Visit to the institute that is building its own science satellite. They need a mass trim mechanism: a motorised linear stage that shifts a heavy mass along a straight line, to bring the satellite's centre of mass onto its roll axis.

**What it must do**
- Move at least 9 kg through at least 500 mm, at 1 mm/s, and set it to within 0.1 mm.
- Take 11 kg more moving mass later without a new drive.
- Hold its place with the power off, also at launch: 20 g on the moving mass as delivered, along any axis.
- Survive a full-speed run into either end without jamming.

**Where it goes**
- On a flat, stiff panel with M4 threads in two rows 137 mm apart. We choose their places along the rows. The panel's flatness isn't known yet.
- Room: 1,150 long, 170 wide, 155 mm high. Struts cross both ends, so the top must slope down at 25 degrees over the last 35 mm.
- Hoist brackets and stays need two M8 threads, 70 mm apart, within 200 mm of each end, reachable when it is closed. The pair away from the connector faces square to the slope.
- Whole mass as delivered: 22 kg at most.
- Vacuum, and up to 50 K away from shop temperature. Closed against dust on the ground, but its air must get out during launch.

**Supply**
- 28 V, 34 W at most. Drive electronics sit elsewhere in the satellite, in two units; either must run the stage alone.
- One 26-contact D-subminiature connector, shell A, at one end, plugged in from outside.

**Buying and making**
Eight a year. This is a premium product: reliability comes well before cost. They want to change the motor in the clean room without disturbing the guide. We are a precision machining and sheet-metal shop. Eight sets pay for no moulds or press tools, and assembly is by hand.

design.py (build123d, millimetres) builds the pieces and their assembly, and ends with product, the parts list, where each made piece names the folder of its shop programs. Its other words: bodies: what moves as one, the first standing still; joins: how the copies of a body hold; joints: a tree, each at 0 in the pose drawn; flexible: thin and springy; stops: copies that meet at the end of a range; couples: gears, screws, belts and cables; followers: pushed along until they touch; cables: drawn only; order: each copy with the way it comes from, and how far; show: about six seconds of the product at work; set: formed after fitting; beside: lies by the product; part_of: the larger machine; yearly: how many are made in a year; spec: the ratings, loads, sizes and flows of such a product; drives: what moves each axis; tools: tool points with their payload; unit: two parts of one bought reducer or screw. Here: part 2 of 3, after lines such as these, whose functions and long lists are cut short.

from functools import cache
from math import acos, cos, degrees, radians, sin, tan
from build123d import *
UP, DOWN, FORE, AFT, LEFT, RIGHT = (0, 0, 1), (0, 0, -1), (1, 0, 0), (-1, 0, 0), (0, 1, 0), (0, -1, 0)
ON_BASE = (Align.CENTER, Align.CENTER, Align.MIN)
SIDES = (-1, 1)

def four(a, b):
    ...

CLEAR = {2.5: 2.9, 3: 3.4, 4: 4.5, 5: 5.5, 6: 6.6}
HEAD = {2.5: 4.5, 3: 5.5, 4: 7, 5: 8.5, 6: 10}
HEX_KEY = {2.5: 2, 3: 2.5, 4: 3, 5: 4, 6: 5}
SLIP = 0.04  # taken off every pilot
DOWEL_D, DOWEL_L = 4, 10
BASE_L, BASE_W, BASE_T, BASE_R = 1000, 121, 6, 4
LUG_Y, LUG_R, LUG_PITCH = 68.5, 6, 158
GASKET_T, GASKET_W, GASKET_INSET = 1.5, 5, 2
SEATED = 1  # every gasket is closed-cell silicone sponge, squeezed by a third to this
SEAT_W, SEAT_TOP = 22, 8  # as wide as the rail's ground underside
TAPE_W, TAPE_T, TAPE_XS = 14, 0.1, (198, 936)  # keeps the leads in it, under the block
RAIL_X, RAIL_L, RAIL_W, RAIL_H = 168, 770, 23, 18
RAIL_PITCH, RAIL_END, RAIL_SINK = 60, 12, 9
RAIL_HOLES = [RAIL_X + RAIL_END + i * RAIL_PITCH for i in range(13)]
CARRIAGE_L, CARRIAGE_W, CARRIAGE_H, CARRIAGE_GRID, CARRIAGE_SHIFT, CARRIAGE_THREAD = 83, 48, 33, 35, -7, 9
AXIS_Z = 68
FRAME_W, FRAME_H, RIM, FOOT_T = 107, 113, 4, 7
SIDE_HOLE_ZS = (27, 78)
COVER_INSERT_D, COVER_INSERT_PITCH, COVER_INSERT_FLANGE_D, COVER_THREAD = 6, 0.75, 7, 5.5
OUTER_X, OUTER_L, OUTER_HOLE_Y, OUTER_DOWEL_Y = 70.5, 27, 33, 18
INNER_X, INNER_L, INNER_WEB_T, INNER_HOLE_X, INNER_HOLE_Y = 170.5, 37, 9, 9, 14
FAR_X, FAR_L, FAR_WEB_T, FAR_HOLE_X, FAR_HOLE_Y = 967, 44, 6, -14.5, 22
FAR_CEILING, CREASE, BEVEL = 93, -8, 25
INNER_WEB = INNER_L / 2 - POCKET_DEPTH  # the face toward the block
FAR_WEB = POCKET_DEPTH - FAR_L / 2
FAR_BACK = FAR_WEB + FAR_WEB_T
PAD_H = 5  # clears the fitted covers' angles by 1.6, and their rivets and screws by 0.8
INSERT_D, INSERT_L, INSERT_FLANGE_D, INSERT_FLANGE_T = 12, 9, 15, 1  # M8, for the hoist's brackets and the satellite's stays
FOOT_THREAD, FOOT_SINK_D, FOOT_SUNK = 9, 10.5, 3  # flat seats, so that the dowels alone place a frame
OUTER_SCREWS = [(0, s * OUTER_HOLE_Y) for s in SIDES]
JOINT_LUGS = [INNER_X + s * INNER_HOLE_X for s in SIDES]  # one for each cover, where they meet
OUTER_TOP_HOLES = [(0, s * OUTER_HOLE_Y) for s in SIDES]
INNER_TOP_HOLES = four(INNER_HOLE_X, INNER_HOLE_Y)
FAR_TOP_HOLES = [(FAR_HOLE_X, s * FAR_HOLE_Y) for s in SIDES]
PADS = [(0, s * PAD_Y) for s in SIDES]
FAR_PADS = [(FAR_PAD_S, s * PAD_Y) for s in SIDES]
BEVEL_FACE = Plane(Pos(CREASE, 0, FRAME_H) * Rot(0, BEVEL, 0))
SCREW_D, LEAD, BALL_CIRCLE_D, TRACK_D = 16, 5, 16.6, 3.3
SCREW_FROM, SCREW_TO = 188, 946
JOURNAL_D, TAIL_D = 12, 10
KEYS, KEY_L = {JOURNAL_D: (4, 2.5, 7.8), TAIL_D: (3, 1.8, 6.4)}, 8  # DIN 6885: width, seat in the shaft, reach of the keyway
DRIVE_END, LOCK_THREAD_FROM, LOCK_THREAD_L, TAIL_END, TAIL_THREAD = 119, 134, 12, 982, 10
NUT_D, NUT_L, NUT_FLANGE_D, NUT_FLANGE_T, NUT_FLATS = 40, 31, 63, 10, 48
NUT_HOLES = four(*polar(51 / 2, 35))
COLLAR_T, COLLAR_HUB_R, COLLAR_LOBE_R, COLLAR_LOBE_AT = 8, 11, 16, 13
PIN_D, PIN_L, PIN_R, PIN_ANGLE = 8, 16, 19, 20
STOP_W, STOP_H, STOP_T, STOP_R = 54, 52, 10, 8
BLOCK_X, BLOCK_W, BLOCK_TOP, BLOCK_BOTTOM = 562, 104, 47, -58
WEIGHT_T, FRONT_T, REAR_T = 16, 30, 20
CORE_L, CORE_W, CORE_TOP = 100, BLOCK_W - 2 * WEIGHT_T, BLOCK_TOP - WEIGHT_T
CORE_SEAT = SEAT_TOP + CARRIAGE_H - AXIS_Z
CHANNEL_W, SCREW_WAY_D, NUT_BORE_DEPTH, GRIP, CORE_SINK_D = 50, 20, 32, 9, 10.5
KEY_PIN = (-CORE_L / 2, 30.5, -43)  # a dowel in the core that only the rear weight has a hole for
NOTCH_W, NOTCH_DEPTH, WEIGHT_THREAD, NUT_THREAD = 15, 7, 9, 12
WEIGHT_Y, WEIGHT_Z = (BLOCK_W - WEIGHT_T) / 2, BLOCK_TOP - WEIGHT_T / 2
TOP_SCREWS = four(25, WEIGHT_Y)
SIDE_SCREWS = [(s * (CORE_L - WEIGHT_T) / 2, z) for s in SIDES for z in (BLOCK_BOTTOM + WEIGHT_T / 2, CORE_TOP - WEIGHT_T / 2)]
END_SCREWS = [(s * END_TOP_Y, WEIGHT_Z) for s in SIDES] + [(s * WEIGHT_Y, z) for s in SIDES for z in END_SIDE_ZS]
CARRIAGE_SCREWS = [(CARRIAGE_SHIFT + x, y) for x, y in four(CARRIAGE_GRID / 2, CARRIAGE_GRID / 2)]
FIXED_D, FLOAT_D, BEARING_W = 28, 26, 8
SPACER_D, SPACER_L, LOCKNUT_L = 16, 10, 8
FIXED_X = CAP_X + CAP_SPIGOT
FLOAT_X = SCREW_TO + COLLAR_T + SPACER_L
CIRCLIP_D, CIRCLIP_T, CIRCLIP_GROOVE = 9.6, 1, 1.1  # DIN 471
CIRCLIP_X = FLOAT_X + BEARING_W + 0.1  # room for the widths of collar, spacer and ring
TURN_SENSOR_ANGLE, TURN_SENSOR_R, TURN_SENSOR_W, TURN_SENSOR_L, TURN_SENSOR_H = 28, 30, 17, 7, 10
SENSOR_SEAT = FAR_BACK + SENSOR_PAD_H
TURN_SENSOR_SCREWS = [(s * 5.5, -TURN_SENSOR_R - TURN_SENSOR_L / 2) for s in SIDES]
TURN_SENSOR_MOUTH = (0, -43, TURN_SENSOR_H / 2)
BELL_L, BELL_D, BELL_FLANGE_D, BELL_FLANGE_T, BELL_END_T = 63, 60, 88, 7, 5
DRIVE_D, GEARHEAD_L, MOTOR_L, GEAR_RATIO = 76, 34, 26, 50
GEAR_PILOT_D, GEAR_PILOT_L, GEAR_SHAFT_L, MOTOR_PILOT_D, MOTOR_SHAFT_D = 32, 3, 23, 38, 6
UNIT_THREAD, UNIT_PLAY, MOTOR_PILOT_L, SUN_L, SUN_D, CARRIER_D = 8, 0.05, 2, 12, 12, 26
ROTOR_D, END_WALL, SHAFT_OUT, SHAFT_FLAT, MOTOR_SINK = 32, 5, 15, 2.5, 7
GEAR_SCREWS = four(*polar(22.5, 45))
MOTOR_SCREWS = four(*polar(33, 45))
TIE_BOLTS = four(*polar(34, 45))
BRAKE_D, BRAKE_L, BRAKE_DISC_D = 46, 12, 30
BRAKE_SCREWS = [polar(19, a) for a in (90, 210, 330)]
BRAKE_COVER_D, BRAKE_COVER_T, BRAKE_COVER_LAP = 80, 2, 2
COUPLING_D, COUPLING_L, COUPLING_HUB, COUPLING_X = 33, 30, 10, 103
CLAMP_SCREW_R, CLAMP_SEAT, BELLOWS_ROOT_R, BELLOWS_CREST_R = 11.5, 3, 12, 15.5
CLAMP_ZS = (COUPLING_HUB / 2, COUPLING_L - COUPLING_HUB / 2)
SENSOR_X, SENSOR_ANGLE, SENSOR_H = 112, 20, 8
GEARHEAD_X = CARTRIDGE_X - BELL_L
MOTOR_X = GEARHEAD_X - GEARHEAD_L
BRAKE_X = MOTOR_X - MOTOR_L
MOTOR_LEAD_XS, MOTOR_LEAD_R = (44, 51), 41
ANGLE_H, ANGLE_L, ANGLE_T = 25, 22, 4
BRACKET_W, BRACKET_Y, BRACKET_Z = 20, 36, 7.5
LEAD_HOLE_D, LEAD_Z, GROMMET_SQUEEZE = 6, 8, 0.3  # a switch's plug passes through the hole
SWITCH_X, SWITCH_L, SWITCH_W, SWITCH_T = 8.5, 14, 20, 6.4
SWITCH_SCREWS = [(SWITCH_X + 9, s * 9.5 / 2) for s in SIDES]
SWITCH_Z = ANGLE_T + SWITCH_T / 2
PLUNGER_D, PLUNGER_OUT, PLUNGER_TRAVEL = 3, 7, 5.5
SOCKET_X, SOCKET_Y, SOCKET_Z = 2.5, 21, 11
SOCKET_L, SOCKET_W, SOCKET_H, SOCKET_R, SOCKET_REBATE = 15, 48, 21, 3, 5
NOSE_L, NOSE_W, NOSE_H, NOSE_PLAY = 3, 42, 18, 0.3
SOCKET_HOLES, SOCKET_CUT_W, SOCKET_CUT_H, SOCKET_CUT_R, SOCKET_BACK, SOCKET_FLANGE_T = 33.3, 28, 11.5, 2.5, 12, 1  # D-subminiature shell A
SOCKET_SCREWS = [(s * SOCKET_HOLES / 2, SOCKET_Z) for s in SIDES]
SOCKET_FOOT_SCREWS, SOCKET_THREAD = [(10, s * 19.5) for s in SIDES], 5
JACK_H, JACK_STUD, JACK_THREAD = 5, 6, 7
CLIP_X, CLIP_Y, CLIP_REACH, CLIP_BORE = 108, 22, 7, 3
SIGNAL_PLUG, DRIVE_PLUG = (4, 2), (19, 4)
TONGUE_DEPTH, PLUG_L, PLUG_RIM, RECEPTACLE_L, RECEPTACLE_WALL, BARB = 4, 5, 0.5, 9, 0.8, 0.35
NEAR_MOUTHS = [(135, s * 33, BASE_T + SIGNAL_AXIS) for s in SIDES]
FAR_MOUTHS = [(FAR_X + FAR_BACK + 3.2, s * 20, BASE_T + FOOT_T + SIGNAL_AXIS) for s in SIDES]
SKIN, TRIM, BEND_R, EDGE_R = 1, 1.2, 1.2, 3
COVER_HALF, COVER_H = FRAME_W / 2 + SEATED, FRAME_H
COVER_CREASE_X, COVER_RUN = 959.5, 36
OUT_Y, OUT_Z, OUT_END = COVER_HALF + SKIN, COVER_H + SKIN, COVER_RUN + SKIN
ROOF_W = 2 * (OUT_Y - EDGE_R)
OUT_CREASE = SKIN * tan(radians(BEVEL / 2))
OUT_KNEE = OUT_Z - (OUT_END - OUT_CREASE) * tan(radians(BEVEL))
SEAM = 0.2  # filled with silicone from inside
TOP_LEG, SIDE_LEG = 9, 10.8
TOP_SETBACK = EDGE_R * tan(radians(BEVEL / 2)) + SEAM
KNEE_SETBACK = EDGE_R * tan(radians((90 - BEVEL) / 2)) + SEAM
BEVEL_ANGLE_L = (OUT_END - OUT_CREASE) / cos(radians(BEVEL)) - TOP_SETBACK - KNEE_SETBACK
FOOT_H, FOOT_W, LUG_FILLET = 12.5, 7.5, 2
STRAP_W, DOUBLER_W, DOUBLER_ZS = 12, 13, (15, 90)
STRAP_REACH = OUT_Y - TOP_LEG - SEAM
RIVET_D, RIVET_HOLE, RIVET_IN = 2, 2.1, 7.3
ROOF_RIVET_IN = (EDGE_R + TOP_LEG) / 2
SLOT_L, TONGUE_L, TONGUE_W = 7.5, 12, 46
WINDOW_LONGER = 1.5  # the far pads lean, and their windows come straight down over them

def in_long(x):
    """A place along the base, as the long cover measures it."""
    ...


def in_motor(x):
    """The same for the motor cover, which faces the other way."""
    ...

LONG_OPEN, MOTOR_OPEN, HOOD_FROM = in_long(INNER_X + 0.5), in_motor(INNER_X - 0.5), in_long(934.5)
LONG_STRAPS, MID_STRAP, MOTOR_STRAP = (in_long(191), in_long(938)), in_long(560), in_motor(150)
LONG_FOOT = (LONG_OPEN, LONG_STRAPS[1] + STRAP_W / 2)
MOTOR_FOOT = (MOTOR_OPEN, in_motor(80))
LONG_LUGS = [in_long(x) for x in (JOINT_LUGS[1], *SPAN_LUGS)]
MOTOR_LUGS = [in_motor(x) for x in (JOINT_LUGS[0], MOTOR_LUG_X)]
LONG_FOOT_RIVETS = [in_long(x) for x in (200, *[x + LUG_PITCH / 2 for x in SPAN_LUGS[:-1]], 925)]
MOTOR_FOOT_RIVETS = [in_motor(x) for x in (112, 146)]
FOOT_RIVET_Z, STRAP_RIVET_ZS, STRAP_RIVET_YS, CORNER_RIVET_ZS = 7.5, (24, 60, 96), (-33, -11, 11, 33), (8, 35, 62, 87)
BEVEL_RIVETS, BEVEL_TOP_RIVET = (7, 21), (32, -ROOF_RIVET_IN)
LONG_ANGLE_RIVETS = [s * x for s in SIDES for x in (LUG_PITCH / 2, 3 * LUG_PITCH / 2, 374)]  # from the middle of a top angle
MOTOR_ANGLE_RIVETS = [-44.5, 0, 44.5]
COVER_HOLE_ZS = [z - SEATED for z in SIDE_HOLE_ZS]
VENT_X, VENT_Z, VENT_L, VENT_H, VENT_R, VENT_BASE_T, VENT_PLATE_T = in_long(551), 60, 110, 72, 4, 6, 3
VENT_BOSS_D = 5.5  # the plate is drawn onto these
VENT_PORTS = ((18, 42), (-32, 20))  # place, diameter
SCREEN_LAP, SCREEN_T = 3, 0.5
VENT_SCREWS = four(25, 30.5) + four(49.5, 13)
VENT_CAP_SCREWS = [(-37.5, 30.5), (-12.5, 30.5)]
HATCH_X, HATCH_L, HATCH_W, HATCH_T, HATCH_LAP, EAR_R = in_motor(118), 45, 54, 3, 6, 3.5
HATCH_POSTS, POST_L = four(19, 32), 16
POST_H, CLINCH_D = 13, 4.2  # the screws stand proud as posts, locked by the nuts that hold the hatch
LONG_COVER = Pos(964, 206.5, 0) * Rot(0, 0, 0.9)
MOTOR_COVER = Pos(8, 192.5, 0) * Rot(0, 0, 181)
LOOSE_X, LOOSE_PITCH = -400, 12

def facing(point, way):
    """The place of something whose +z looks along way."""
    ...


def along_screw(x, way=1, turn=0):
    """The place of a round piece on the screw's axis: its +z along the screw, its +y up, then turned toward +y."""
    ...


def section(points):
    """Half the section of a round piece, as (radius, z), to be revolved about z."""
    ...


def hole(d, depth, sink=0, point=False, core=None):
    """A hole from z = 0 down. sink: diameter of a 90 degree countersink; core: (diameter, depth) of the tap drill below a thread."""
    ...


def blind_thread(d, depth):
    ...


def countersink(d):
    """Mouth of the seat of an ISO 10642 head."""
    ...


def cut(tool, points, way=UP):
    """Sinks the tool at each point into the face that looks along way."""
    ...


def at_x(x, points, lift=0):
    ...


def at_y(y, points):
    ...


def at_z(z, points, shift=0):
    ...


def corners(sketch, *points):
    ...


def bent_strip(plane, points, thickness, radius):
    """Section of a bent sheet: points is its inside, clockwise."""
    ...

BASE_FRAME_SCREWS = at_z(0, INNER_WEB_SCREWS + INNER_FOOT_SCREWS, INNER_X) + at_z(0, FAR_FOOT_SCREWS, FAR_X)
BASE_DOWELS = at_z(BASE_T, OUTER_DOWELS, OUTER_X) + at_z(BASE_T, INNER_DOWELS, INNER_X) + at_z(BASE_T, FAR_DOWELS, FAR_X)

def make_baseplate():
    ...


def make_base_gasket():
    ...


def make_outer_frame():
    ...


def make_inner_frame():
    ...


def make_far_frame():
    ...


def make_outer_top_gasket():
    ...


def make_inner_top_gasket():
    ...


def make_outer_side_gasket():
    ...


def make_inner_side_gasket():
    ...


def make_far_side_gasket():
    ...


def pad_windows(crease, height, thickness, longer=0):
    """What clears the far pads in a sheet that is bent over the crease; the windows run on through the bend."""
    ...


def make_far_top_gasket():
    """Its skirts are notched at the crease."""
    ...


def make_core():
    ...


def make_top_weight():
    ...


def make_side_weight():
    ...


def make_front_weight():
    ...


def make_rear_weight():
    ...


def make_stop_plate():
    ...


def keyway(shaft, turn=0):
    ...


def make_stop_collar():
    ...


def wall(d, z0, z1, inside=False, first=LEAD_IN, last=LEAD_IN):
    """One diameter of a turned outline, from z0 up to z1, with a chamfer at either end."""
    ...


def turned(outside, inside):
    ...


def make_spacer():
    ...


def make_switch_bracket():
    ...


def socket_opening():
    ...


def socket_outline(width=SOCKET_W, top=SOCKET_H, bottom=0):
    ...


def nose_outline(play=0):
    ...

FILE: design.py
def make_connector_block():
    """Its nose presses on the base gasket and ends 1 outside the cover, so that a plug with any hood goes home."""
    with BuildPart() as block:
        extrude(Pos(NOSE_L, 0, 0) * socket_outline(), SOCKET_L - NOSE_L)
        extrude(nose_outline(), NOSE_L)
        Box(SOCKET_REBATE, SOCKET_W, SEATED, align=(Align.MIN, Align.CENTER, Align.MIN), mode=Mode.SUBTRACT)
        extrude(socket_opening(), SOCKET_L, mode=Mode.SUBTRACT)
        cut(blind_thread(3, JACK_THREAD), at_x(0, SOCKET_SCREWS), AFT)
        cut(blind_thread(3, SOCKET_THREAD), at_z(0, SOCKET_FOOT_SCREWS), DOWN)
    return block.part


def make_connector_gasket():
    with BuildPart() as gasket:
        extrude(socket_outline(bottom=GASKET_T), GASKET_T)
        extrude(nose_outline(), GASKET_T, mode=Mode.SUBTRACT)
    return gasket.part


# ---------------------------------------------------------------- covers: 1 mm skins in a cage of 1.2 mm angles and straps

COVER_BEVEL = Pos(OUT_CREASE, 0, OUT_Z) * Rot(0, BEVEL, 0) * Pos(TOP_SETBACK, 0, 0)


def on_bevel(x, y, z):
    return (COVER_BEVEL * Pos(x, y, z)).position


def top_angle_span(open_end):
    return open_end, OUT_CREASE - TOP_SETBACK


def along_angle(open_end, rivets):
    return [sum(top_angle_span(open_end)) / 2 + x for x in rivets]


def side_rivets(straps, foot_rivets, top_rivets):
    """Rivets through a side panel, as (x, z)."""
    bevel = [on_bevel(x, 0, -RIVET_IN) for x in BEVEL_RIVETS]
    return ([(x, z) for x in straps for z in STRAP_RIVET_ZS] + [(x, FOOT_RIVET_Z) for x in foot_rivets] + [(x, OUT_Z - RIVET_IN) for x in top_rivets]
            + [(OUT_END - RIVET_IN, z) for z in CORNER_RIVET_ZS] + [(p.X, p.Z) for p in bevel])


LONG_TOP_XS, MOTOR_TOP_XS = along_angle(LONG_OPEN, LONG_ANGLE_RIVETS), along_angle(MOTOR_OPEN, MOTOR_ANGLE_RIVETS)
LONG_SIDE_RIVETS = side_rivets(LONG_STRAPS, LONG_FOOT_RIVETS, LONG_TOP_XS)
MOTOR_SIDE_RIVETS = side_rivets([MOTOR_STRAP], MOTOR_FOOT_RIVETS, MOTOR_TOP_XS)
LONG_ROOF_RIVETS, MOTOR_ROOF_RIVETS = ([(x, s * (OUT_Y - ROOF_RIVET_IN)) for x in xs for s in SIDES] for xs in (LONG_TOP_XS, MOTOR_TOP_XS))
END_RIVETS = [(s * (OUT_Y - RIVET_IN), z) for s in SIDES for z in CORNER_RIVET_ZS]
HOOD_RIVETS = [on_bevel(BEVEL_TOP_RIVET[0], s * (OUT_Y + BEVEL_TOP_RIVET[1]), 0) for s in SIDES]
STRAP_RIVETS = [(0, y) for y in STRAP_RIVET_YS]


def side_panel(open_end, screw_xs, rivets, ports=()):
    """Drawn flat: its y is the cover's height. Its edges stop where the angles begin to bend."""
    top, end = OUT_Z - EDGE_R, OUT_END - EDGE_R
    crease = OUT_CREASE - TOP_SETBACK + SEAM
    with BuildPart() as panel:
        with BuildSketch():
            Polygon((open_end, 0), (end, 0), (end, top - (end - crease) * tan(radians(BEVEL))), (crease, top), (open_end, top), align=None)
            with Locations(*[(x, z) for x in screw_xs for z in COVER_HOLE_ZS]):
                SlotOverall(SLOT_L, CLEAR[4], rotation=90, mode=Mode.SUBTRACT)
            with Locations(*rivets):
                Circle(RIVET_HOLE / 2, mode=Mode.SUBTRACT)
            for x, d in ports:
                with Locations((VENT_X + x, VENT_Z)):
                    Circle(d / 2, mode=Mode.SUBTRACT)
        extrude(amount=SKIN)
    return panel.part


LONG_SCREW_XS = (in_long(JOINT_LUGS[1]), in_long(FAR_X + CREASE))
MOTOR_SCREW_XS = (in_motor(JOINT_LUGS[0]), in_motor(OUTER_X))


def make_side_panel():
    return side_panel(LONG_OPEN, LONG_SCREW_XS, LONG_SIDE_RIVETS)


def make_vent_panel():
    return side_panel(LONG_OPEN, LONG_SCREW_XS, LONG_SIDE_RIVETS, VENT_PORTS)


def make_motor_side_panel():
    return side_panel(MOTOR_OPEN, MOTOR_SCREW_XS, MOTOR_SIDE_RIVETS)


def tongue_cuts(open_end, screw_x):
    """At a cover's open end the roof clears the inner frame's pads, and a tongue between them takes two screws."""
    with BuildSketch() as cuts:
        with Locations(*[(open_end, s * (TONGUE_W + ROOF_W) / 2) for s in SIDES]):
            RectangleRounded(2 * TONGUE_L, ROOF_W, 1)
        with Locations(*[(screw_x, s * INNER_HOLE_Y) for s in SIDES]):
            Circle(CLEAR[4] / 2)
    return cuts.sketch


def make_top_panel():
    with BuildPart() as panel:
        with BuildSketch():
            with Locations((LONG_OPEN, 0)):
                Rectangle(HOOD_FROM - SEAM - LONG_OPEN, ROOF_W, align=(Align.MIN, Align.CENTER))
            add(tongue_cuts(LONG_OPEN, LONG_SCREW_XS[0]), mode=Mode.SUBTRACT)
            with Locations(*[(x, y) for x, y in LONG_ROOF_RIVETS if x < HOOD_FROM]):
                Circle(RIVET_HOLE / 2, mode=Mode.SUBTRACT)
        extrude(amount=SKIN)
    return panel.part


def hood(start):
    """Roof, bevel and end wall in one sheet."""
    knee = COVER_H - COVER_RUN * tan(radians(BEVEL))
    with BuildPart() as sheet:
        extrude(bent_strip(Plane.XZ, [(start, COVER_H), (0, COVER_H), (COVER_RUN, knee), (COVER_RUN, 0)], SKIN, BEND_R), ROOF_W / 2, both=True)
        cut(hole(RIVET_HOLE, SKIN), at_x(OUT_END, END_RIVETS), FORE)
        cut(hole(RIVET_HOLE, SKIN), HOOD_RIVETS, BEVEL_FACE.z_dir)
    return sheet.part


def make_end_hood():
    with BuildPart() as sheet:
        add(hood(HOOD_FROM))
        add(pad_windows(0, COVER_H, SKIN, WINDOW_LONGER), mode=Mode.SUBTRACT)
        cut(hole(RIVET_HOLE, SKIN), [(x, y, OUT_Z) for x, y in LONG_ROOF_RIVETS if x > HOOD_FROM])
        cut(hole(CLEAR[4], SKIN), at_z(OUT_Z, FAR_TOP_HOLES, in_long(FAR_X)))
        cut(hole(RIVET_HOLE, SKIN), at_z(OUT_Z, STRAP_RIVETS, LONG_STRAPS[1]))
    return sheet.part


def hatch_window():
    with BuildSketch() as window:
        RectangleRounded(HATCH_L - 2 * HATCH_LAP, HATCH_W - 2 * HATCH_LAP, EAR_R)
    return window.sketch


def make_motor_hood():
    with BuildPart() as sheet:
        add(hood(MOTOR_OPEN))
        extrude(Pos(0, 0, COVER_H) * tongue_cuts(MOTOR_OPEN, MOTOR_SCREW_XS[0]), SKIN, mode=Mode.SUBTRACT)
        extrude(Pos(HATCH_X, 0, COVER_H) * hatch_window(), SKIN, mode=Mode.SUBTRACT)
        cut(hole(CLINCH_D, SKIN), at_z(OUT_Z, HATCH_POSTS, HATCH_X))
        cut(hole(CLEAR[4], SKIN), at_z(OUT_Z, OUTER_TOP_HOLES, MOTOR_SCREW_XS[1]))
        cut(hole(RIVET_HOLE, SKIN), at_z(OUT_Z, MOTOR_ROOF_RIVETS))
        extrude(Pos(COVER_RUN, -SOCKET_Y, -SEATED) * nose_outline(NOSE_PLAY), SKIN, mode=Mode.SUBTRACT)
    return sheet.part


def edge_section(plane, first_leg):
    """The origin is the corner that the skins' outer faces would make."""
    return bent_strip(plane, [(-first_leg, 0), (0, 0), (0, -SIDE_LEG)], TRIM, EDGE_R)


def top_angle(open_end, rivets):
    start, end = top_angle_span(open_end)
    with BuildPart() as angle:
        extrude(edge_section(Plane.YZ, TOP_LEG), (end - start) / 2, both=True)
        cut(hole(RIVET_HOLE, TRIM), [(x, TRIM, -RIVET_IN) for x in rivets], LEFT)
        cut(hole(RIVET_HOLE, TRIM), [(x, -ROOF_RIVET_IN, TRIM) for x in rivets])
    return angle.part


def make_top_angle():
    return top_angle(LONG_OPEN, LONG_ANGLE_RIVETS)


def make_motor_top_angle():
    return top_angle(MOTOR_OPEN, MOTOR_ANGLE_RIVETS)


def make_left_bevel_angle():
    flat = SIDE_LEG - EDGE_R
    with BuildPart() as angle:
        extrude(edge_section(Plane.YZ, TOP_LEG), BEVEL_ANGLE_L, dir=FORE)
        with BuildSketch(Plane.XZ):
            Polygon((0, -EDGE_R), (0, -SIDE_LEG), (flat * tan(radians(BEVEL)), -SIDE_LEG), align=None)
            Polygon((BEVEL_ANGLE_L, -EDGE_R), (BEVEL_ANGLE_L - flat / tan(radians(BEVEL)), -SIDE_LEG), (BEVEL_ANGLE_L, -SIDE_LEG), align=None)
        extrude(amount=TRIM, dir=LEFT, mode=Mode.SUBTRACT)
        cut(hole(RIVET_HOLE, TRIM), [(x, TRIM, -RIVET_IN) for x in BEVEL_RIVETS], LEFT)
        cut(hole(RIVET_HOLE, TRIM), at_z(TRIM, [BEVEL_TOP_RIVET]))
    return angle.part


def mirrored(left):
    with BuildPart() as right:
        mirror(left, Plane.XZ)
    return right.part


def make_right_bevel_angle():
    return mirrored(make_left_bevel_angle())


def make_corner_angle():
    with BuildPart() as angle:
        extrude(edge_section(Plane.XY, SIDE_LEG), OUT_KNEE - KNEE_SETBACK, dir=UP)
        cut(hole(RIVET_HOLE, TRIM), [(-RIVET_IN, TRIM, z) for z in CORNER_RIVET_ZS], LEFT)
        cut(hole(RIVET_HOLE, TRIM), [(TRIM, -RIVET_IN, z) for z in CORNER_RIVET_ZS], FORE)
    return angle.part


def foot_angle(span, lugs, rivets):
    """The origin lies on the side panel's outer face, at its lower edge."""
    start, end = span
    reach = LUG_Y - OUT_Y
    with BuildPart() as angle:
        profile = bent_strip(Plane.YZ.offset(start), [(reach + LUG_R + 1, TRIM), (TRIM, TRIM), (TRIM, FOOT_H)], TRIM, BEND_R)
        extrude(profile, end - start, dir=FORE)
        with BuildSketch() as plan:
            with Locations((start, FOOT_W)):
                Rectangle(end - start, FOOT_W + 2 * LUG_R, align=(Align.MIN, Align.MAX))
            with Locations(*[(x, reach / 2) for x in lugs]):
                SlotCenterToCenter(reach, 2 * LUG_R, rotation=90)
            fillet(corners(plan, *[(x + s * LUG_R, FOOT_W) for x in lugs for s in SIDES]), LUG_FILLET)
        extrude(amount=FOOT_H, mode=Mode.INTERSECT)
        cut(hole(CLEAR[4], TRIM), [(x, reach, TRIM) for x in lugs])
        cut(hole(RIVET_HOLE, TRIM), [(x, TRIM, FOOT_RIVET_Z) for x in rivets], LEFT)
    return angle.part


def make_left_foot_angle():
    return foot_angle(LONG_FOOT, LONG_LUGS, LONG_FOOT_RIVETS)


def make_right_foot_angle():
    return mirrored(make_left_foot_angle())


def make_left_motor_foot():
    return foot_angle(MOTOR_FOOT, MOTOR_LUGS, MOTOR_FOOT_RIVETS)


def make_right_motor_foot():
    return mirrored(make_left_motor_foot())


def strap(y0, y1, holes=(), d=RIVET_HOLE):
    with BuildPart() as strip:
        with BuildSketch():
            with Locations((0, (y0 + y1) / 2)):
                RectangleRounded(STRAP_W, y1 - y0, 0.5)
            for place in holes:
                with Locations(place):
                    Circle(d / 2, mode=Mode.SUBTRACT)
        extrude(amount=TRIM)
    return strip.part


def make_top_strap():
    return strap(-STRAP_REACH, STRAP_REACH)


def make_riveted_strap():
    return strap(-STRAP_REACH, STRAP_REACH, STRAP_RIVETS)


def make_screw_strap():
    return strap(-STRAP_REACH, STRAP_REACH, OUTER_TOP_HOLES, CLEAR[4])


def make_side_strap():
    return strap(FOOT_H + SEAM, OUT_Z - SIDE_LEG - SEAM, [(0, z) for z in STRAP_RIVET_ZS])


def make_doubler():
    with BuildPart() as doubler:
        with BuildSketch():
            with Locations((0, sum(DOUBLER_ZS) / 2)):
                RectangleRounded(DOUBLER_W, DOUBLER_ZS[1] - DOUBLER_ZS[0], 5)
            with Locations(*[(0, z) for z in COVER_HOLE_ZS]):
                SlotOverall(SLOT_L, CLEAR[4], rotation=90, mode=Mode.SUBTRACT)
        extrude(amount=TRIM)
    return doubler.part


def vent_outline():
    with BuildSketch() as plate:
        RectangleRounded(VENT_L, VENT_H, VENT_R)
    return plate.sketch


def vent_ports(lap=0):
    with BuildSketch() as ports:
        for x, d in VENT_PORTS:
            with Locations((x, 0)):
                Circle(d / 2 + lap)
    return ports.sketch


def vent_bosses(play=0):
    with BuildSketch() as bosses:
        with Locations(*VENT_SCREWS, *VENT_CAP_SCREWS):
            Circle(VENT_BOSS_D / 2 + play)
    return bosses.sketch


def make_vent_base():
    with BuildPart() as base:
        extrude(vent_outline(), VENT_BASE_T)
        extrude(vent_bosses(), VENT_BASE_T + SEATED)
        extrude(vent_ports(), VENT_BASE_T, mode=Mode.SUBTRACT)
        extrude(Pos(0, 0, VENT_BASE_T) * vent_ports(SCREEN_LAP), -SCREEN_T, mode=Mode.SUBTRACT)
        cut(hole(3, VENT_BASE_T + SEATED), at_z(VENT_BASE_T + SEATED, VENT_SCREWS + VENT_CAP_SCREWS))
    return base.part


def make_vent_gasket():
    with BuildPart() as gasket:
        extrude(vent_outline(), GASKET_T)
        extrude(vent_ports(), GASKET_T, mode=Mode.SUBTRACT)
        extrude(vent_bosses(0.4), GASKET_T, mode=Mode.SUBTRACT)
    return gasket.part


def make_vent_plate():
    with BuildPart() as plate:
        extrude(vent_outline(), VENT_PLATE_T)
        extrude(vent_ports(), VENT_PLATE_T, mode=Mode.SUBTRACT)
        cut(hole(CLEAR[3], VENT_PLATE_T, countersink(3)), at_z(VENT_PLATE_T, VENT_SCREWS))
        cut(hole(CLEAR[3], VENT_PLATE_T), at_z(VENT_PLATE_T, VENT_CAP_SCREWS))
    return plate.part


def hatch_outline():
    x, y = HATCH_POSTS[-1]
    with BuildSketch() as plan:
        Rectangle(HATCH_L, HATCH_W)
        with Locations((-x, 0), (x, 0)):
            SlotCenterToCenter(2 * y, 2 * EAR_R, rotation=90)
        fillet(corners(plan, *four(x - EAR_R, HATCH_W / 2)), LUG_FILLET)
    return plan.sketch


def make_hatch():
    with BuildPart() as hatch:
        extrude(hatch_outline(), HATCH_T)
        cut(hole(CLEAR[3], HATCH_T), at_z(HATCH_T, HATCH_POSTS))
    return hatch.part


def make_hatch_gasket():
    with BuildPart() as gasket:
        with BuildSketch():
            Rectangle(HATCH_L, HATCH_W)
            add(hatch_window(), mode=Mode.SUBTRACT)
        extrude(amount=GASKET_T)
    return gasket.part


# ---------------------------------------------------------------- bought parts

def socket_screw(d, length, head, key, socket_depth):
    """head: its outline from the shank to the top, as (radius, z)."""
    top, tip = head[-1][1], 0.12 * d
    with BuildPart() as screw:
        revolve(section([(0, -length), (d / 2 - tip, -length), (d / 2, tip - length), *head, (0, top)]), Axis.Z)
        with BuildSketch(Plane.XY.offset(top)):
            RegularPolygon(key / 2, 6, major_radius=False)
        extrude(amount=-socket_depth, mode=Mode.SUBTRACT)
    return screw.part


@cache
def make_cap_screw(d, length):
    r = HEAD[d] / 2
    return socket_screw(d, length, [(d / 2, 0), (r, 0), (r, 0.9 * d), (r - 0.1 * d, d)], HEX_KEY[d], 0.55 * d)


@cache
def make_countersunk_screw(d, length):
    return socket_screw(d, length, [(d / 2, -0.62 * d), (countersink(d) / 2, 0)], 2, 0.4 * d)


@cache
def make_button_screw(d, length):
    dome = [(0.5, 0), (0.95, 0), (0.95, 0.09), (0.85, 0.22), (0.65, 0.42), (0.4, 0.55)]
    return socket_screw(d, length, [(r * d, z * d) for r, z in dome], {4: 2.5, 5: 3}[d], 0.33 * d)


def hex_nut(d, across, height):
    with BuildPart() as nut:
        with BuildSketch():
            RegularPolygon(across / 2, 6, major_radius=False)
            Circle(d / 2, mode=Mode.SUBTRACT)
        extrude(amount=height)
    return nut.part


def make_post_nut():
    return hex_nut(3, 5.5, 2.4)


def make_clinch_nut():
    with BuildPart() as nut:
        revolve(section([(1.5, -0.9), (CLINCH_D / 2, -0.9), (CLINCH_D / 2, 0), (3.15, 0), (3.15, 1.5), (1.5, 1.5)]), Axis.Z)
    return nut.part


def make_hatch_shim():
    with BuildPart() as ring:
        revolve(section([(1.55, 0), (3, 0), (3, SEATED), (1.55, SEATED)]), Axis.Z)
    return ring.part


def make_locknut():
    with BuildPart() as nut:
        add(hex_nut(JOURNAL_D, 19, LOCKNUT_L - 2))
        revolve(turned(wall(18, 0, LOCKNUT_L, first=0), wall(JOURNAL_D, 0, LOCKNUT_L, True, 0, 0)), Axis.Z)
    return nut.part


@cache
def make_dowel(d, length):
    with BuildPart() as pin:
        Cylinder(d / 2, length, align=ON_BASE)
        chamfer(pin.edges().filter_by(GeomType.CIRCLE), d / 10)
    return pin.part


def make_rivet():
    """Its tail is squeezed flat, to clear the block and the gaskets."""
    grip = SKIN + TRIM
    with BuildPart() as rivet:
        with BuildSketch(Plane.XZ):
            with BuildLine():
                Polyline((0, 0.8), (0, -grip - 0.5), (1.5, -grip - 0.5), (1.5, -grip), (RIVET_D / 2, -grip), (RIVET_D / 2, 0), (RIVET_D, 0))
                TangentArc((0, 0.8), (RIVET_D, 0), tangent=(1, 0))
            make_face()
        revolve(axis=Axis.Z)
    return rivet.part


def make_pad_insert():
    with BuildPart() as insert:
        outside = wall(INSERT_D, -INSERT_L, -INSERT_FLANGE_T, last=0) + wall(INSERT_FLANGE_D - 0.2, -INSERT_FLANGE_T, 0, first=0, last=0.3)
        revolve(turned(outside, wall(8, -INSERT_L, 0, True, 0, 1)), Axis.Z)
    return insert.part


def make_cover_insert():
    with BuildPart() as insert:
        outside = wall(COVER_INSERT_D, -RIM, 0, first=0.3, last=0) + wall(COVER_INSERT_FLANGE_D, 0, SEATED, first=0, last=0)
        revolve(turned(outside, wall(4, -RIM, SEATED, True, 0, 0.2)), Axis.Z)
    return insert.part


def make_screen(d):
    with BuildPart() as mesh:
        Cylinder(d / 2 + SCREEN_LAP - 0.1, SCREEN_T, align=ON_BASE)
    return mesh.part


def rail_section(play=0):
    half = [(11, 0), (11.5, 0.5), (11.5, 5), (9, 7.5), (9, 10.5), (11.5, 13), (11.5, 15.5), (9.5, RAIL_H)]
    with BuildSketch(Plane.YZ) as profile:
        Polygon(*half, *[(-y, z) for y, z in half[::-1]], align=None)
        if play:
            offset(amount=play, kind=Kind.INTERSECTION)
    return profile.sketch


def make_rail():
    with BuildPart() as rail:
        extrude(rail_section(), RAIL_L)
        cut(hole(11, RAIL_SINK, core=(7, RAIL_H)), [(x - RAIL_X, 0, RAIL_H) for x in RAIL_HOLES])
    return rail.part


def make_carriage():
    with BuildPart() as carriage:
        with Locations((0, 0, 7)):
            Box(57, CARRIAGE_W, CARRIAGE_H - 7, align=ON_BASE)
            Box(CARRIAGE_L, CARRIAGE_W - 2, CARRIAGE_H - 8, align=ON_BASE)
        extrude(rail_section(0.04), CARRIAGE_L, both=True, mode=Mode.SUBTRACT)
        cut(hole(6, CARRIAGE_THREAD), at_z(CARRIAGE_H, CARRIAGE_SCREWS, -CARRIAGE_SHIFT))
    return carriage.part


@cache
def make_key(shaft):
    """Drawn where it lies in a shaft along z."""
    width, seat, _ = KEYS[shaft]
    with BuildPart() as key:
        with BuildSketch(Plane.XZ.offset(seat - shaft / 2)):
            SlotOverall(KEY_L, width, rotation=90)
        extrude(amount=width, dir=LEFT)
    return key.part


def make_ball_screw():
    """Its z is the product's x. The ends come machined."""
    with BuildPart() as track:
        with BuildLine() as turn:
            Helix(LEAD, LEAD, BALL_CIRCLE_D / 2)
        with BuildSketch(Plane.XZ):
            with Locations((BALL_CIRCLE_D / 2, 0)):
                Circle(TRACK_D / 2)
        sweep(path=turn.line, is_frenet=True)
    groove = CIRCLIP_X + CIRCLIP_GROOVE
    with BuildPart() as screw:
        with Locations((0, 0, SCREW_FROM)):
            Cylinder(SCREW_D / 2, SCREW_TO - SCREW_FROM, align=ON_BASE)
        with Locations(*[(0, 0, z) for z in range(SCREW_FROM - LEAD - 1, SCREW_TO + LEAD, LEAD)]):
            add(track.part, mode=Mode.SUBTRACT)
        drive = wall(TAIL_D, DRIVE_END, LOCK_THREAD_FROM, last=0) + wall(JOURNAL_D, LOCK_THREAD_FROM, SCREW_FROM, last=0)
        tail = (wall(JOURNAL_D, SCREW_TO, FLOAT_X - 0.5, first=0) + wall(TAIL_D, FLOAT_X - 0.5, CIRCLIP_X, first=0, last=0)
                + wall(CIRCLIP_D, CIRCLIP_X, groove, first=0, last=0) + wall(TAIL_D, groove, TAIL_END, first=0))
        for end in (drive, tail):
            revolve(section([(0, end[0][1]), *end, (0, end[-1][1])]), Axis.Z)
        with Locations(Pos(0, 0, SCREW_FROM - COLLAR_T / 2), Pos(0, 0, SCREW_TO + COLLAR_T / 2) * Rot(0, 0, 2 * PIN_ANGLE)):
            add(make_key(JOURNAL_D), mode=Mode.SUBTRACT)
        with Locations(Pos(0, 0, COUPLING_X + CLAMP_ZS[1]) * Rot(0, 0, PIN_ANGLE - 180)):
            add(make_key(TAIL_D), mode=Mode.SUBTRACT)
        cut(hole(4, TAIL_THREAD), [(0, 0, TAIL_END)])
    return screw.part


def make_ball_nut():
    with BuildPart() as nut:
        with BuildSketch():
            Circle(NUT_FLANGE_D / 2)
            Rectangle(2 * NUT_FLANGE_D, NUT_FLATS, mode=Mode.INTERSECT)
        extrude(amount=NUT_FLANGE_T)
        revolve(section([(0, -NUT_L), *wall(NUT_D - SLIP, -NUT_L, 0, last=0), (0, 0)]), Axis.Z)
        cut(hole(SCREW_D + 0.1, NUT_FLANGE_T + NUT_L), [(0, 0, NUT_FLANGE_T)])
        cut(hole(CLEAR[5], NUT_FLANGE_T), at_z(NUT_FLANGE_T, NUT_HOLES))
    return nut.part


@cache
def make_inner_ring(bore, shoulder):
    with BuildPart() as ring:
        revolve(turned(wall(shoulder, 0, BEARING_W, first=0, last=0), wall(bore, 0, BEARING_W, True, 0.3, 0.3)), Axis.Z)
    return ring.part


@cache
def make_outer_ring(outside, shoulder):
    """With its balls and cage, which stand back from the ring's faces."""
    race = outside - 5
    inside = wall(race, 0, 0.3, True, 0, 0) + wall(shoulder + 0.1, 0.3, BEARING_W - 0.3, True, 0, 0) + wall(race, BEARING_W - 0.3, BEARING_W, True, 0, 0)
    with BuildPart() as ring:
        revolve(turned(wall(outside, 0, BEARING_W, first=0.3, last=0.3), inside), Axis.Z)
    return ring.part


def make_circlip():
    with BuildPart() as clip:
        with BuildSketch():
            with Locations((0, -0.4)):
                Circle(6.4)
            with Locations((-2.2, 6.2), (2.2, 6.2)):
                Circle(1.7)
                Circle(0.75, mode=Mode.SUBTRACT)
            Circle(CIRCLIP_D / 2, mode=Mode.SUBTRACT)
            Rectangle(1.2, 10, align=(Align.CENTER, Align.MIN), mode=Mode.SUBTRACT)
        extrude(amount=CIRCLIP_T)
    return clip.part


def make_coupling():
    root, crest, end = BELLOWS_ROOT_R, BELLOWS_CREST_R, COUPLING_L - COUPLING_HUB
    folds = [p for z in range(COUPLING_HUB, end, 2) for p in ((root, z), (root, z + 0.5), (crest, z + 0.5), (crest, z + 1.5), (root, z + 1.5))]
    outside = wall(COUPLING_D, 0, COUPLING_HUB) + folds + [(root, end)] + wall(COUPLING_D, end, COUPLING_L)
    inside = wall(TAIL_D, 0, COUPLING_HUB, True, last=0) + [(root - 0.5, COUPLING_HUB), (root - 0.5, end)] + wall(TAIL_D, end, COUPLING_L, True, first=0)
    with BuildPart() as coupling:
        revolve(turned(outside, inside), Axis.Z)
        with Locations(*[(0, 0, z) for z in CLAMP_ZS]):
            Box(1, COUPLING_D, COUPLING_HUB, align=(Align.CENTER, Align.MIN, Align.CENTER), mode=Mode.SUBTRACT)
        extrude(keyway(TAIL_D, 180), COUPLING_L, mode=Mode.SUBTRACT)
        cut(hole(6, COUPLING_D / 2 - CLAMP_SEAT, core=(CLEAR[3], COUPLING_D / 2)), [(-COUPLING_D / 2, CLAMP_SCREW_R, z) for z in CLAMP_ZS], AFT)
        cut(hole(3, COUPLING_D / 2), [(0, CLAMP_SCREW_R, z) for z in CLAMP_ZS], AFT)
    return coupling.part


def make_gearhead_case():
    """z = 0 is the face toward the screw."""
    outside = wall(DRIVE_D, -GEARHEAD_L, 0) + wall(GEAR_PILOT_D - SLIP, 0, GEAR_PILOT_L, first=0)
    inside = (wall(MOTOR_PILOT_D, -GEARHEAD_L, MOTOR_PILOT_L + 1 - GEARHEAD_L, True, last=0)
              + wall(CARRIER_D + 2 * UNIT_PLAY, MOTOR_PILOT_L + 1 - GEARHEAD_L, -4, True, 0, 0) + wall(TAIL_D + 2 * UNIT_PLAY, -4, GEAR_PILOT_L, True, 0, 0))
    with BuildPart() as case:
        revolve(turned(outside, inside), Axis.Z)
        with Locations(*TIE_BOLTS):
            add(make_cap_screw(3, UNIT_THREAD))
        cut(hole(4, UNIT_THREAD), at_z(0, GEAR_SCREWS))
        cut(hole(3, UNIT_THREAD), at_z(-GEARHEAD_L, MOTOR_SCREWS), DOWN)
    return case.part


def make_gearhead_output():
    """The planet carrier, which runs round the sun, and its shaft."""
    back = MOTOR_PILOT_L + 1.5 - GEARHEAD_L
    with BuildPart() as shaft:
        revolve(section([(0, back), *wall(CARRIER_D, back, -4 - UNIT_PLAY), *wall(TAIL_D, -4 - UNIT_PLAY, GEAR_SHAFT_L, first=0), (0, GEAR_SHAFT_L)]), Axis.Z)
        cut(hole(SUN_D + 2 * UNIT_PLAY, SUN_L), [(0, 0, back)], DOWN)
        with Locations(Pos(0, 0, COUPLING_X + CLAMP_ZS[0] - GEARHEAD_X) * Rot(0, 0, 180)):
            add(make_key(TAIL_D), mode=Mode.SUBTRACT)
    return shaft.part

def flatted_bore():
    """Takes the motor's shaft with its flat, and a film of retaining compound."""
    with BuildSketch() as bore:
        Circle(MOTOR_SHAFT_D / 2 + SLIP / 2)
        with Locations((0, SHAFT_FLAT + SLIP / 2)):
            Rectangle(MOTOR_SHAFT_D, MOTOR_SHAFT_D, align=(Align.CENTER, Align.MIN), mode=Mode.SUBTRACT)
    return bore.sketch


def make_gearhead_sun():
    with BuildPart() as sun:
        revolve(section([(0, 0), *wall(SUN_D, 0, SUN_L), (0, SUN_L)]), Axis.Z)
        extrude(flatted_bore(), SUN_L, mode=Mode.SUBTRACT)
    return sun.part


def make_motor_stator():
    """z = 0 is the face toward the gearhead."""
    bore = MOTOR_SHAFT_D + 2 * UNIT_PLAY
    outside = wall(DRIVE_D, -MOTOR_L, 0) + wall(MOTOR_PILOT_D - SLIP, 0, MOTOR_PILOT_L, first=0)
    inside = (wall(bore, -MOTOR_L, END_WALL - MOTOR_L, True, 0, 0) + wall(ROTOR_D + 0.4, END_WALL - MOTOR_L, -END_WALL, True, 0, 0)
              + wall(bore, -END_WALL, MOTOR_PILOT_L, True, 0, 0))
    with BuildPart() as stator:
        revolve(turned(outside, inside), Axis.Z)
        with Locations((-DRIVE_D / 2, -4, sum(MOTOR_LEAD_XS) / 2 - MOTOR_X)):
            Box(11, 8, 14)  # the leads leave this block
        cut(hole(6, MOTOR_SINK, core=(CLEAR[3], MOTOR_L)), at_z(-MOTOR_L, MOTOR_SCREWS), DOWN)
        cut(hole(3, UNIT_THREAD), at_z(-MOTOR_L, BRAKE_SCREWS), DOWN)
    return stator.part


def make_motor_rotor():
    back, front = END_WALL - MOTOR_L + UNIT_PLAY, -END_WALL - UNIT_PLAY
    tail = 1 - MOTOR_L - BRAKE_L
    with BuildPart() as rotor:
        revolve(section([(0, tail), *wall(MOTOR_SHAFT_D, tail, back, last=0), *wall(ROTOR_D, back, front),
                         *wall(MOTOR_SHAFT_D, front, SHAFT_OUT, first=0), (0, SHAFT_OUT)]), Axis.Z)
        with Locations((0, SHAFT_FLAT, MOTOR_PILOT_L), (0, SHAFT_FLAT, -MOTOR_L - SHAFT_OUT)):
            Box(MOTOR_SHAFT_D, MOTOR_SHAFT_D, SHAFT_OUT, align=(Align.CENTER, Align.MIN, Align.MIN), mode=Mode.SUBTRACT)
    return rotor.part


def make_brake_magnet():
    """z = 0 is its back; the disc runs between its armature and the plate on the motor."""
    inside = wall(13, 0, 8, True, 0, 0) + wall(BRAKE_DISC_D + 1, 8, 10, True, 0, 0) + wall(13, 10, BRAKE_L, True, 0, 0)
    with BuildPart() as magnet:
        revolve(turned(wall(BRAKE_D, 0, BRAKE_L), inside), Axis.Z)
        cut(hole(CLEAR[3], BRAKE_L), at_z(BRAKE_L, BRAKE_SCREWS))
    return magnet.part


def make_brake_disc():
    outside = wall(12, 2, 8 + UNIT_PLAY, last=0) + wall(BRAKE_DISC_D, 8 + UNIT_PLAY, 10 - UNIT_PLAY, first=0, last=0) + wall(12, 10 - UNIT_PLAY, 11.5, first=0)
    with BuildPart() as disc:
        revolve(section([(0, outside[0][1]), *outside, (0, outside[-1][1])]), Axis.Z)
        extrude(flatted_bore(), BRAKE_L, mode=Mode.SUBTRACT)
    return disc.part


def make_temperature_sensor():
    with BuildPart() as sensor:
        with Locations((0, BELL_D / 2 + SENSOR_H, 0)):
            Box(10, 2 * SENSOR_H, 12, align=(Align.CENTER, Align.MAX, Align.CENTER))
        fillet(sensor.edges().group_by(Axis.Y)[-1], 1.5)
        Cylinder(BELL_D / 2, 12, mode=Mode.SUBTRACT)
    return sensor.part


def make_switch_body():
    """Drawn where it lies on its bracket."""
    front = SWITCH_X + SWITCH_L
    with BuildPart() as body:
        with Locations((SWITCH_X + SWITCH_L / 2, 0, ANGLE_T)):
            Box(SWITCH_L, SWITCH_W, SWITCH_T, align=ON_BASE)
        cut(hole(2.7, SWITCH_T), at_z(ANGLE_T + SWITCH_T, SWITCH_SCREWS))
        cut(hole(PLUNGER_D + 0.1, 4), [(front, 0, SWITCH_Z)], FORE)
        cut(hole(PLUNGER_D + 1.1, 1 + PLUNGER_TRAVEL), [(front - 4, 0, SWITCH_Z)], FORE)
    return body.part


def make_switch_plunger():
    front = SWITCH_X + SWITCH_L
    with BuildPart() as plunger:
        with Locations(facing((front - 5, 0, SWITCH_Z), FORE)):
            Cylinder(PLUNGER_D / 2 + 0.5, 1, align=ON_BASE)
            Cylinder(PLUNGER_D / 2, 5 + PLUNGER_OUT, align=ON_BASE)
        fillet(plunger.faces().sort_by(Axis.X)[-1].edges(), 1)
    return plunger.part


def tongue(size, play=0):
    """Section of a plug's tongue; the cut corner keys it."""
    with BuildSketch() as keyed:
        Rectangle(size[0] + 2 * play, size[1] + 2 * play)
        chamfer(keyed.vertices().sort_by_distance((size[0], -size[1], 0))[0], 0.7)
    return keyed.sketch


@cache
def make_plug(size):
    """z = 0 is the mouth of its socket, into whose window the barb clicks."""
    width, thickness = size
    with BuildPart() as plug:
        Box(width + 2 * PLUG_RIM, thickness + 2 * PLUG_RIM, PLUG_L, align=ON_BASE)
        extrude(tongue(size), -TONGUE_DEPTH)
        with BuildSketch(Plane.YZ):
            Polygon((thickness / 2, -TONGUE_DEPTH / 2), (thickness / 2, 0.5 - TONGUE_DEPTH), (thickness / 2 + BARB, -TONGUE_DEPTH / 2), align=None)
        extrude(amount=1, both=True)
    return plug.part


@cache
def make_socket(size, length=RECEPTACLE_L):
    width, thickness = size
    with BuildPart() as socket:
        with Locations((0, 0, -length)):
            Box(width + 2 * RECEPTACLE_WALL, thickness + 2 * RECEPTACLE_WALL, length, align=ON_BASE)
        extrude(tongue(size, SLIP / 2), -TONGUE_DEPTH - 0.2, mode=Mode.SUBTRACT)
        with Locations((0, 0, SLIP / 2 - TONGUE_DEPTH / 2)):
            Box(2.2, thickness + RECEPTACLE_WALL, TONGUE_DEPTH / 2, align=(Align.CENTER, Align.MIN, Align.MAX), mode=Mode.SUBTRACT)
    return socket.part


SENSOR_SOCKET = Plane(TURN_SENSOR_MOUTH, x_dir=FORE, z_dir=RIGHT).location


def make_turn_sensor():
    """Drawn below the screw's axis, on z = 0; its socket looks outward."""
    with BuildPart() as sensor:
        with BuildSketch():
            with Locations((0, -TURN_SENSOR_R - TURN_SENSOR_L / 2)):
                RectangleRounded(TURN_SENSOR_W, TURN_SENSOR_L, 1)
        extrude(amount=TURN_SENSOR_H)
        cut(hole(2.7, TURN_SENSOR_H), at_z(TURN_SENSOR_H, TURN_SENSOR_SCREWS))
        with Locations(SENSOR_SOCKET):
            add(make_socket(SIGNAL_PLUG, -TURN_SENSOR_MOUTH[1] - TURN_SENSOR_R - TURN_SENSOR_L))
    return sensor.part


def make_connector():
    """x = 0 is the back of its flange; the D of its shell keys the plug."""
    with BuildPart() as connector:
        with BuildSketch(Plane.YZ):
            with Locations((0, SOCKET_Z)):
                RectangleRounded(39.2, 12.5, 1)
            with Locations(*SOCKET_SCREWS):
                Circle(1.6, mode=Mode.SUBTRACT)
        extrude(amount=-SOCKET_FLANGE_T)
        with BuildSketch(Plane.YZ) as shell:
            with Locations((0, SOCKET_Z)):
                Trapezoid(25.2, 8.4, 80)
            fillet(shell.vertices(), 2.5)
        extrude(amount=-6.5)
        with BuildSketch(Plane.YZ):
            with Locations((0, SOCKET_Z)):
                RectangleRounded(SOCKET_CUT_W - 0.6, SOCKET_CUT_H - 0.6, 2.5)
        extrude(amount=SOCKET_BACK)
        cut(hole(1, 4), [(-6.5, 2.3 * (i - (count - 1) / 2) + shift, SOCKET_Z + z) for z, count, shift in ((2, 8, 0), (0, 9, 0.6), (-2, 9, -0.6)) for i in range(count)], AFT)
    return connector.part


def make_jack_socket():
    """Holds the connector, and takes the plug's locking screw."""
    with BuildPart() as jack:
        add(hex_nut(3, 4.8, JACK_H))
        revolve(section([(0, -JACK_STUD), *wall(3, -JACK_STUD, 1, first=0.3, last=0), (0, 1)]), Axis.Z)
    return jack.part


def make_lead_tape():
    with BuildPart() as tape:
        Box(TAPE_XS[1] - TAPE_XS[0], TAPE_W, TAPE_T, align=(Align.MIN, Align.CENTER, Align.MIN))
    return tape.part


@cache
def make_grommet(bore, d, length):
    with BuildPart() as grommet:
        outside = wall(d + GROMMET_SQUEEZE, -length, 0, last=0) + wall(d + 2, 0, 1, first=0, last=0.3)
        revolve(turned(outside, wall(bore, -length, 1, True, 0, 0)), Axis.Z)
    return grommet.part


def make_cable_clip():
    with BuildPart() as clip:
        with BuildSketch(Plane.YZ):
            with Locations((0, CLIP_BORE / 2 + 1)):
                Circle(CLIP_BORE / 2 + 1)
            Rectangle(CLIP_REACH + 4, 2, align=Align.MIN)
            with Locations((0, CLIP_BORE / 2 + 1)):
                Circle(CLIP_BORE / 2, mode=Mode.SUBTRACT)
        extrude(amount=4, both=True)
        cut(hole(CLEAR[3], 2), [(0, CLIP_REACH, 2)])
    return clip.part


# ---------------------------------------------------------------- places

OUTER, INNER, FAR = (Pos(x, 0, BASE_T) for x in (OUTER_X, INNER_X, FAR_X))
BLOCK = Pos(BLOCK_X, 0, AXIS_Z)
HALF_TURN = Rot(0, 0, 180)
FRONT, REAR = along_screw(BLOCK_X + CORE_L / 2), along_screw(BLOCK_X - CORE_L / 2, -1)
COLLARS = [along_screw(SCREW_FROM - COLLAR_T, 1, PIN_ANGLE), along_screw(SCREW_TO + COLLAR_T, -1, -PIN_ANGLE)]
SWITCHES = ([INNER * Pos(INNER_WEB, s * BRACKET_Y, BRACKET_Z) for s in SIDES]
            + [FAR * Pos(FAR_WEB, s * BRACKET_Y, BRACKET_Z) * HALF_TURN for s in SIDES])
SWITCH_WEBS = (INNER_WEB_T, INNER_WEB_T, FAR_WEB_T, FAR_WEB_T)
SOCKET = Pos(SOCKET_X, SOCKET_Y, BASE_T)
TURN_SENSORS = [along_screw(FAR_X + SENSOR_SEAT) * Rot(0, 0, s * TURN_SENSOR_ANGLE) for s in SIDES]
SWITCH_SOCKETS = ([Plane(p, x_dir=LEFT, z_dir=FORE).location for p in NEAR_MOUTHS]
                  + [Plane(p, x_dir=(-s, 0, 0), z_dir=(0, s, 0)).location for p, s in zip(FAR_MOUTHS, SIDES)])
SENSOR_SOCKETS = [p * SENSOR_SOCKET for p in TURN_SENSORS]
# The covers' 24 threads in the frames, by the way that they look
COVER_THREADS = [(at_z(BASE_T + FRAME_H, OUTER_TOP_HOLES, OUTER_X) + at_z(BASE_T + FRAME_H, INNER_TOP_HOLES, INNER_X) + at_z(BASE_T + FRAME_H, FAR_TOP_HOLES, FAR_X), UP),
                 *[([(x, s * FRAME_W / 2, BASE_T + z) for x in (OUTER_X, *JOINT_LUGS, FAR_X + CREASE) for z in SIDE_HOLE_ZS], (0, s, 0)) for s in SIDES]]
COVER_SCREW_COUNT = sum(len(points) for points, way in COVER_THREADS)
SLEEVE_PLACE = along_screw(FAR_X + FAR_BACK, -1)
BRAKE_COVER_PLACE = along_screw(BRAKE_X - BRAKE_L - BRAKE_COVER_T)
COVERS = (LONG_COVER, MOTOR_COVER)
UPRIGHT = Plane.XZ.location
VENT = LONG_COVER * Pos(VENT_X, -OUT_Y, VENT_Z) * UPRIGHT
HATCH = MOTOR_COVER * Pos(HATCH_X, 0, OUT_Z)


def both_sides(place, half, thickness, x=0):
    """Places of a flat piece that stands outside both walls, the near one first."""
    return [place * Pos(x, y, 0) * UPRIGHT for y in (-half, half + thickness)]


def top_angles(cover, open_end):
    middle = sum(top_angle_span(open_end)) / 2
    return [cover * Pos(middle, -OUT_Y, OUT_Z) * HALF_TURN, cover * Pos(middle, OUT_Y, OUT_Z)]


def screwed(place, points, way, part):
    return [place * facing(p, way) * part for p in points]


def laid_out(count, y, head):
    return [LONG_COVER * facing((LOOSE_X + i % 8 * LOOSE_PITCH, y + i // 8 * LOOSE_PITCH, head), DOWN) for i in range(count)]


def rivet_places(cover, sides, roof):
    """A cover's rivets, by the way that their heads look."""
    return [(cover, at_y(-OUT_Y - TRIM, sides), RIGHT), (cover, at_y(OUT_Y + TRIM, sides), LEFT), (cover, at_x(OUT_END + TRIM, END_RIVETS), FORE),
            (cover, [p + BEVEL_FACE.z_dir * TRIM for p in HOOD_RIVETS], BEVEL_FACE.z_dir), (cover, roof, UP)]


LONG_RIVETS = rivet_places(LONG_COVER, LONG_SIDE_RIVETS, at_z(OUT_Z + TRIM, STRAP_RIVETS, LONG_STRAPS[1]) + at_z(OUT_Z + TRIM, LONG_ROOF_RIVETS))
MOTOR_RIVETS = rivet_places(MOTOR_COVER, MOTOR_SIDE_RIVETS, at_z(OUT_Z + TRIM, MOTOR_ROOF_RIVETS))

if __name__ == "__main__":
    rivet, m6, foot_screw = make_rivet(), make_cap_screw(6, 16), make_button_screw(5, 10)
    collar, spacer, insert, stop_plate = make_stop_collar(), make_spacer(), make_pad_insert(), make_stop_plate()
    outer_side, inner_side, far_side = make_outer_side_gasket(), make_inner_side_gasket(), make_far_side_gasket()
    bracket, switch, plunger, side_weight = make_switch_bracket(), make_switch_body(), make_switch_plunger(), make_side_weight()
    long_angle, motor_angle, corner_angle = make_top_angle(), make_motor_top_angle(), make_corner_angle()
    left_bevel, right_bevel, motor_side = make_left_bevel_angle(), make_right_bevel_angle(), make_motor_side_panel()
    top_strap, side_strap, doubler = make_top_strap(), make_side_strap(), make_doubler()
    cover_insert, turn_sensor = make_cover_insert(), make_turn_sensor()
    assembly = Compound(children=[
        Pos(0, 0, 0) * make_baseplate(),  # Baseplate-1
        Pos(BASE_L / 2, 0, BASE_T) * make_base_gasket(),  # Base gasket-1
        Pos(RAIL_X, 0, SEAT_TOP) * make_rail(),  # Rail-1
        *[Pos(x, 0, SEAT_TOP + RAIL_H - RAIL_SINK) * m6 for x in RAIL_HOLES],  # Rail screw
        OUTER * make_outer_frame(),  # Outer frame-1
        INNER * make_inner_frame(),  # Inner frame-1
        FAR * make_far_frame(),  # Far frame-1
        *screwed(OUTER, at_z(RIM, OUTER_SCREWS), UP, make_button_screw(4, 8)),  # Outer frame screw
        *screwed(Pos(0, 0, FOOT_SUNK), BASE_FRAME_SCREWS, DOWN, foot_screw),  # Frame screw
        *[Pos(x, y, 0) * make_dowel(DOWEL_D, DOWEL_L) for x, y, z in BASE_DOWELS],  # Dowel
        *screwed(INNER, at_z(FRAME_H + PAD_H, PADS), UP, insert),  # Pad insert
        *screwed(FAR * BEVEL_FACE.location, at_z(PAD_H, FAR_PADS), UP, insert),  # Pad insert
        OUTER * Pos(0, 0, FRAME_H) * make_outer_top_gasket(),  # Outer top gasket-1
        INNER * Pos(0, 0, FRAME_H) * make_inner_top_gasket(),  # Inner top gasket-1
        FAR * Pos(0, 0, FRAME_H) * make_far_top_gasket(),  # Far top gasket-1
        *[p * outer_side for p in both_sides(OUTER, FRAME_W / 2, GASKET_T)],  # Outer side gasket
        *[p * inner_side for p in both_sides(INNER, FRAME_W / 2, GASKET_T)],  # Inner side gasket
        *[p * far_side for p in both_sides(FAR, FRAME_W / 2, GASKET_T)],  # Far side gasket
        *[facing(p, way) * cover_insert for points, way in COVER_THREADS for p in points],  # Cover insert

        Pos(BLOCK_X + CARRIAGE_SHIFT, 0, SEAT_TOP) * make_carriage(),  # Carriage-1
        BLOCK * make_core(),  # Core-1
        BLOCK * facing(KEY_PIN, AFT) * Pos(0, 0, -DOWEL_L / 2) * make_dowel(DOWEL_D, DOWEL_L),  # Dowel
        *screwed(BLOCK, at_z(CORE_SEAT + GRIP, CARRIAGE_SCREWS), UP, m6),  # Carriage screw
        FRONT * make_ball_nut(),  # Ball nut-1
        *[p * stop_plate for p in (REAR, FRONT * Pos(0, 0, NUT_FLANGE_T))],  # Stop plate
        *screwed(REAR, at_z(STOP_T, NUT_HOLES), UP, make_cap_screw(5, 20)),  # Stop screw
        *screwed(FRONT, at_z(NUT_FLANGE_T + STOP_T, NUT_HOLES), UP, make_cap_screw(5, 30)),  # Flange screw
        *[BLOCK * turn * Pos(0, -WEIGHT_Y, 0) * side_weight for turn in (Rot(0, 0, 0), HALF_TURN)],  # Side weight
        BLOCK * Pos(0, 0, CORE_TOP) * make_top_weight(),  # Top weight-1
        FRONT * make_front_weight(),  # Front weight-1
        REAR * make_rear_weight(),  # Rear weight-1
        *[c for s in SIDES for c in screwed(BLOCK, at_y(s * (BLOCK_W / 2 - NOTCH_DEPTH), SIDE_SCREWS), (0, s, 0), m6)],  # Side weight screw
        *screwed(BLOCK, at_z(BLOCK_TOP - NOTCH_DEPTH, TOP_SCREWS), UP, m6),  # Top weight screw
        *screwed(FRONT, at_z(FRONT_T - NOTCH_DEPTH, END_SCREWS), UP, make_cap_screw(6, 30)),  # Front weight screw
        *screwed(REAR, at_z(REAR_T - NOTCH_DEPTH, END_SCREWS), UP, make_cap_screw(6, 20)),  # Rear weight screw

        along_screw(0, 1, PIN_ANGLE) * make_ball_screw(),  # Ball screw-1
        *[p * Pos(0, 0, COLLAR_T / 2) * make_key(JOURNAL_D) for p in COLLARS],  # Collar key
        *[p * collar for p in COLLARS],  # Stop collar
        *[p * Pos(0, PIN_R, 0) * make_dowel(PIN_D, PIN_L) for p in COLLARS],  # Stop pin
        *[along_screw(x) * spacer for x in (FIXED_X + 2 * BEARING_W, FIXED_X - SPACER_L, FLOAT_X - SPACER_L)],  # Spacer
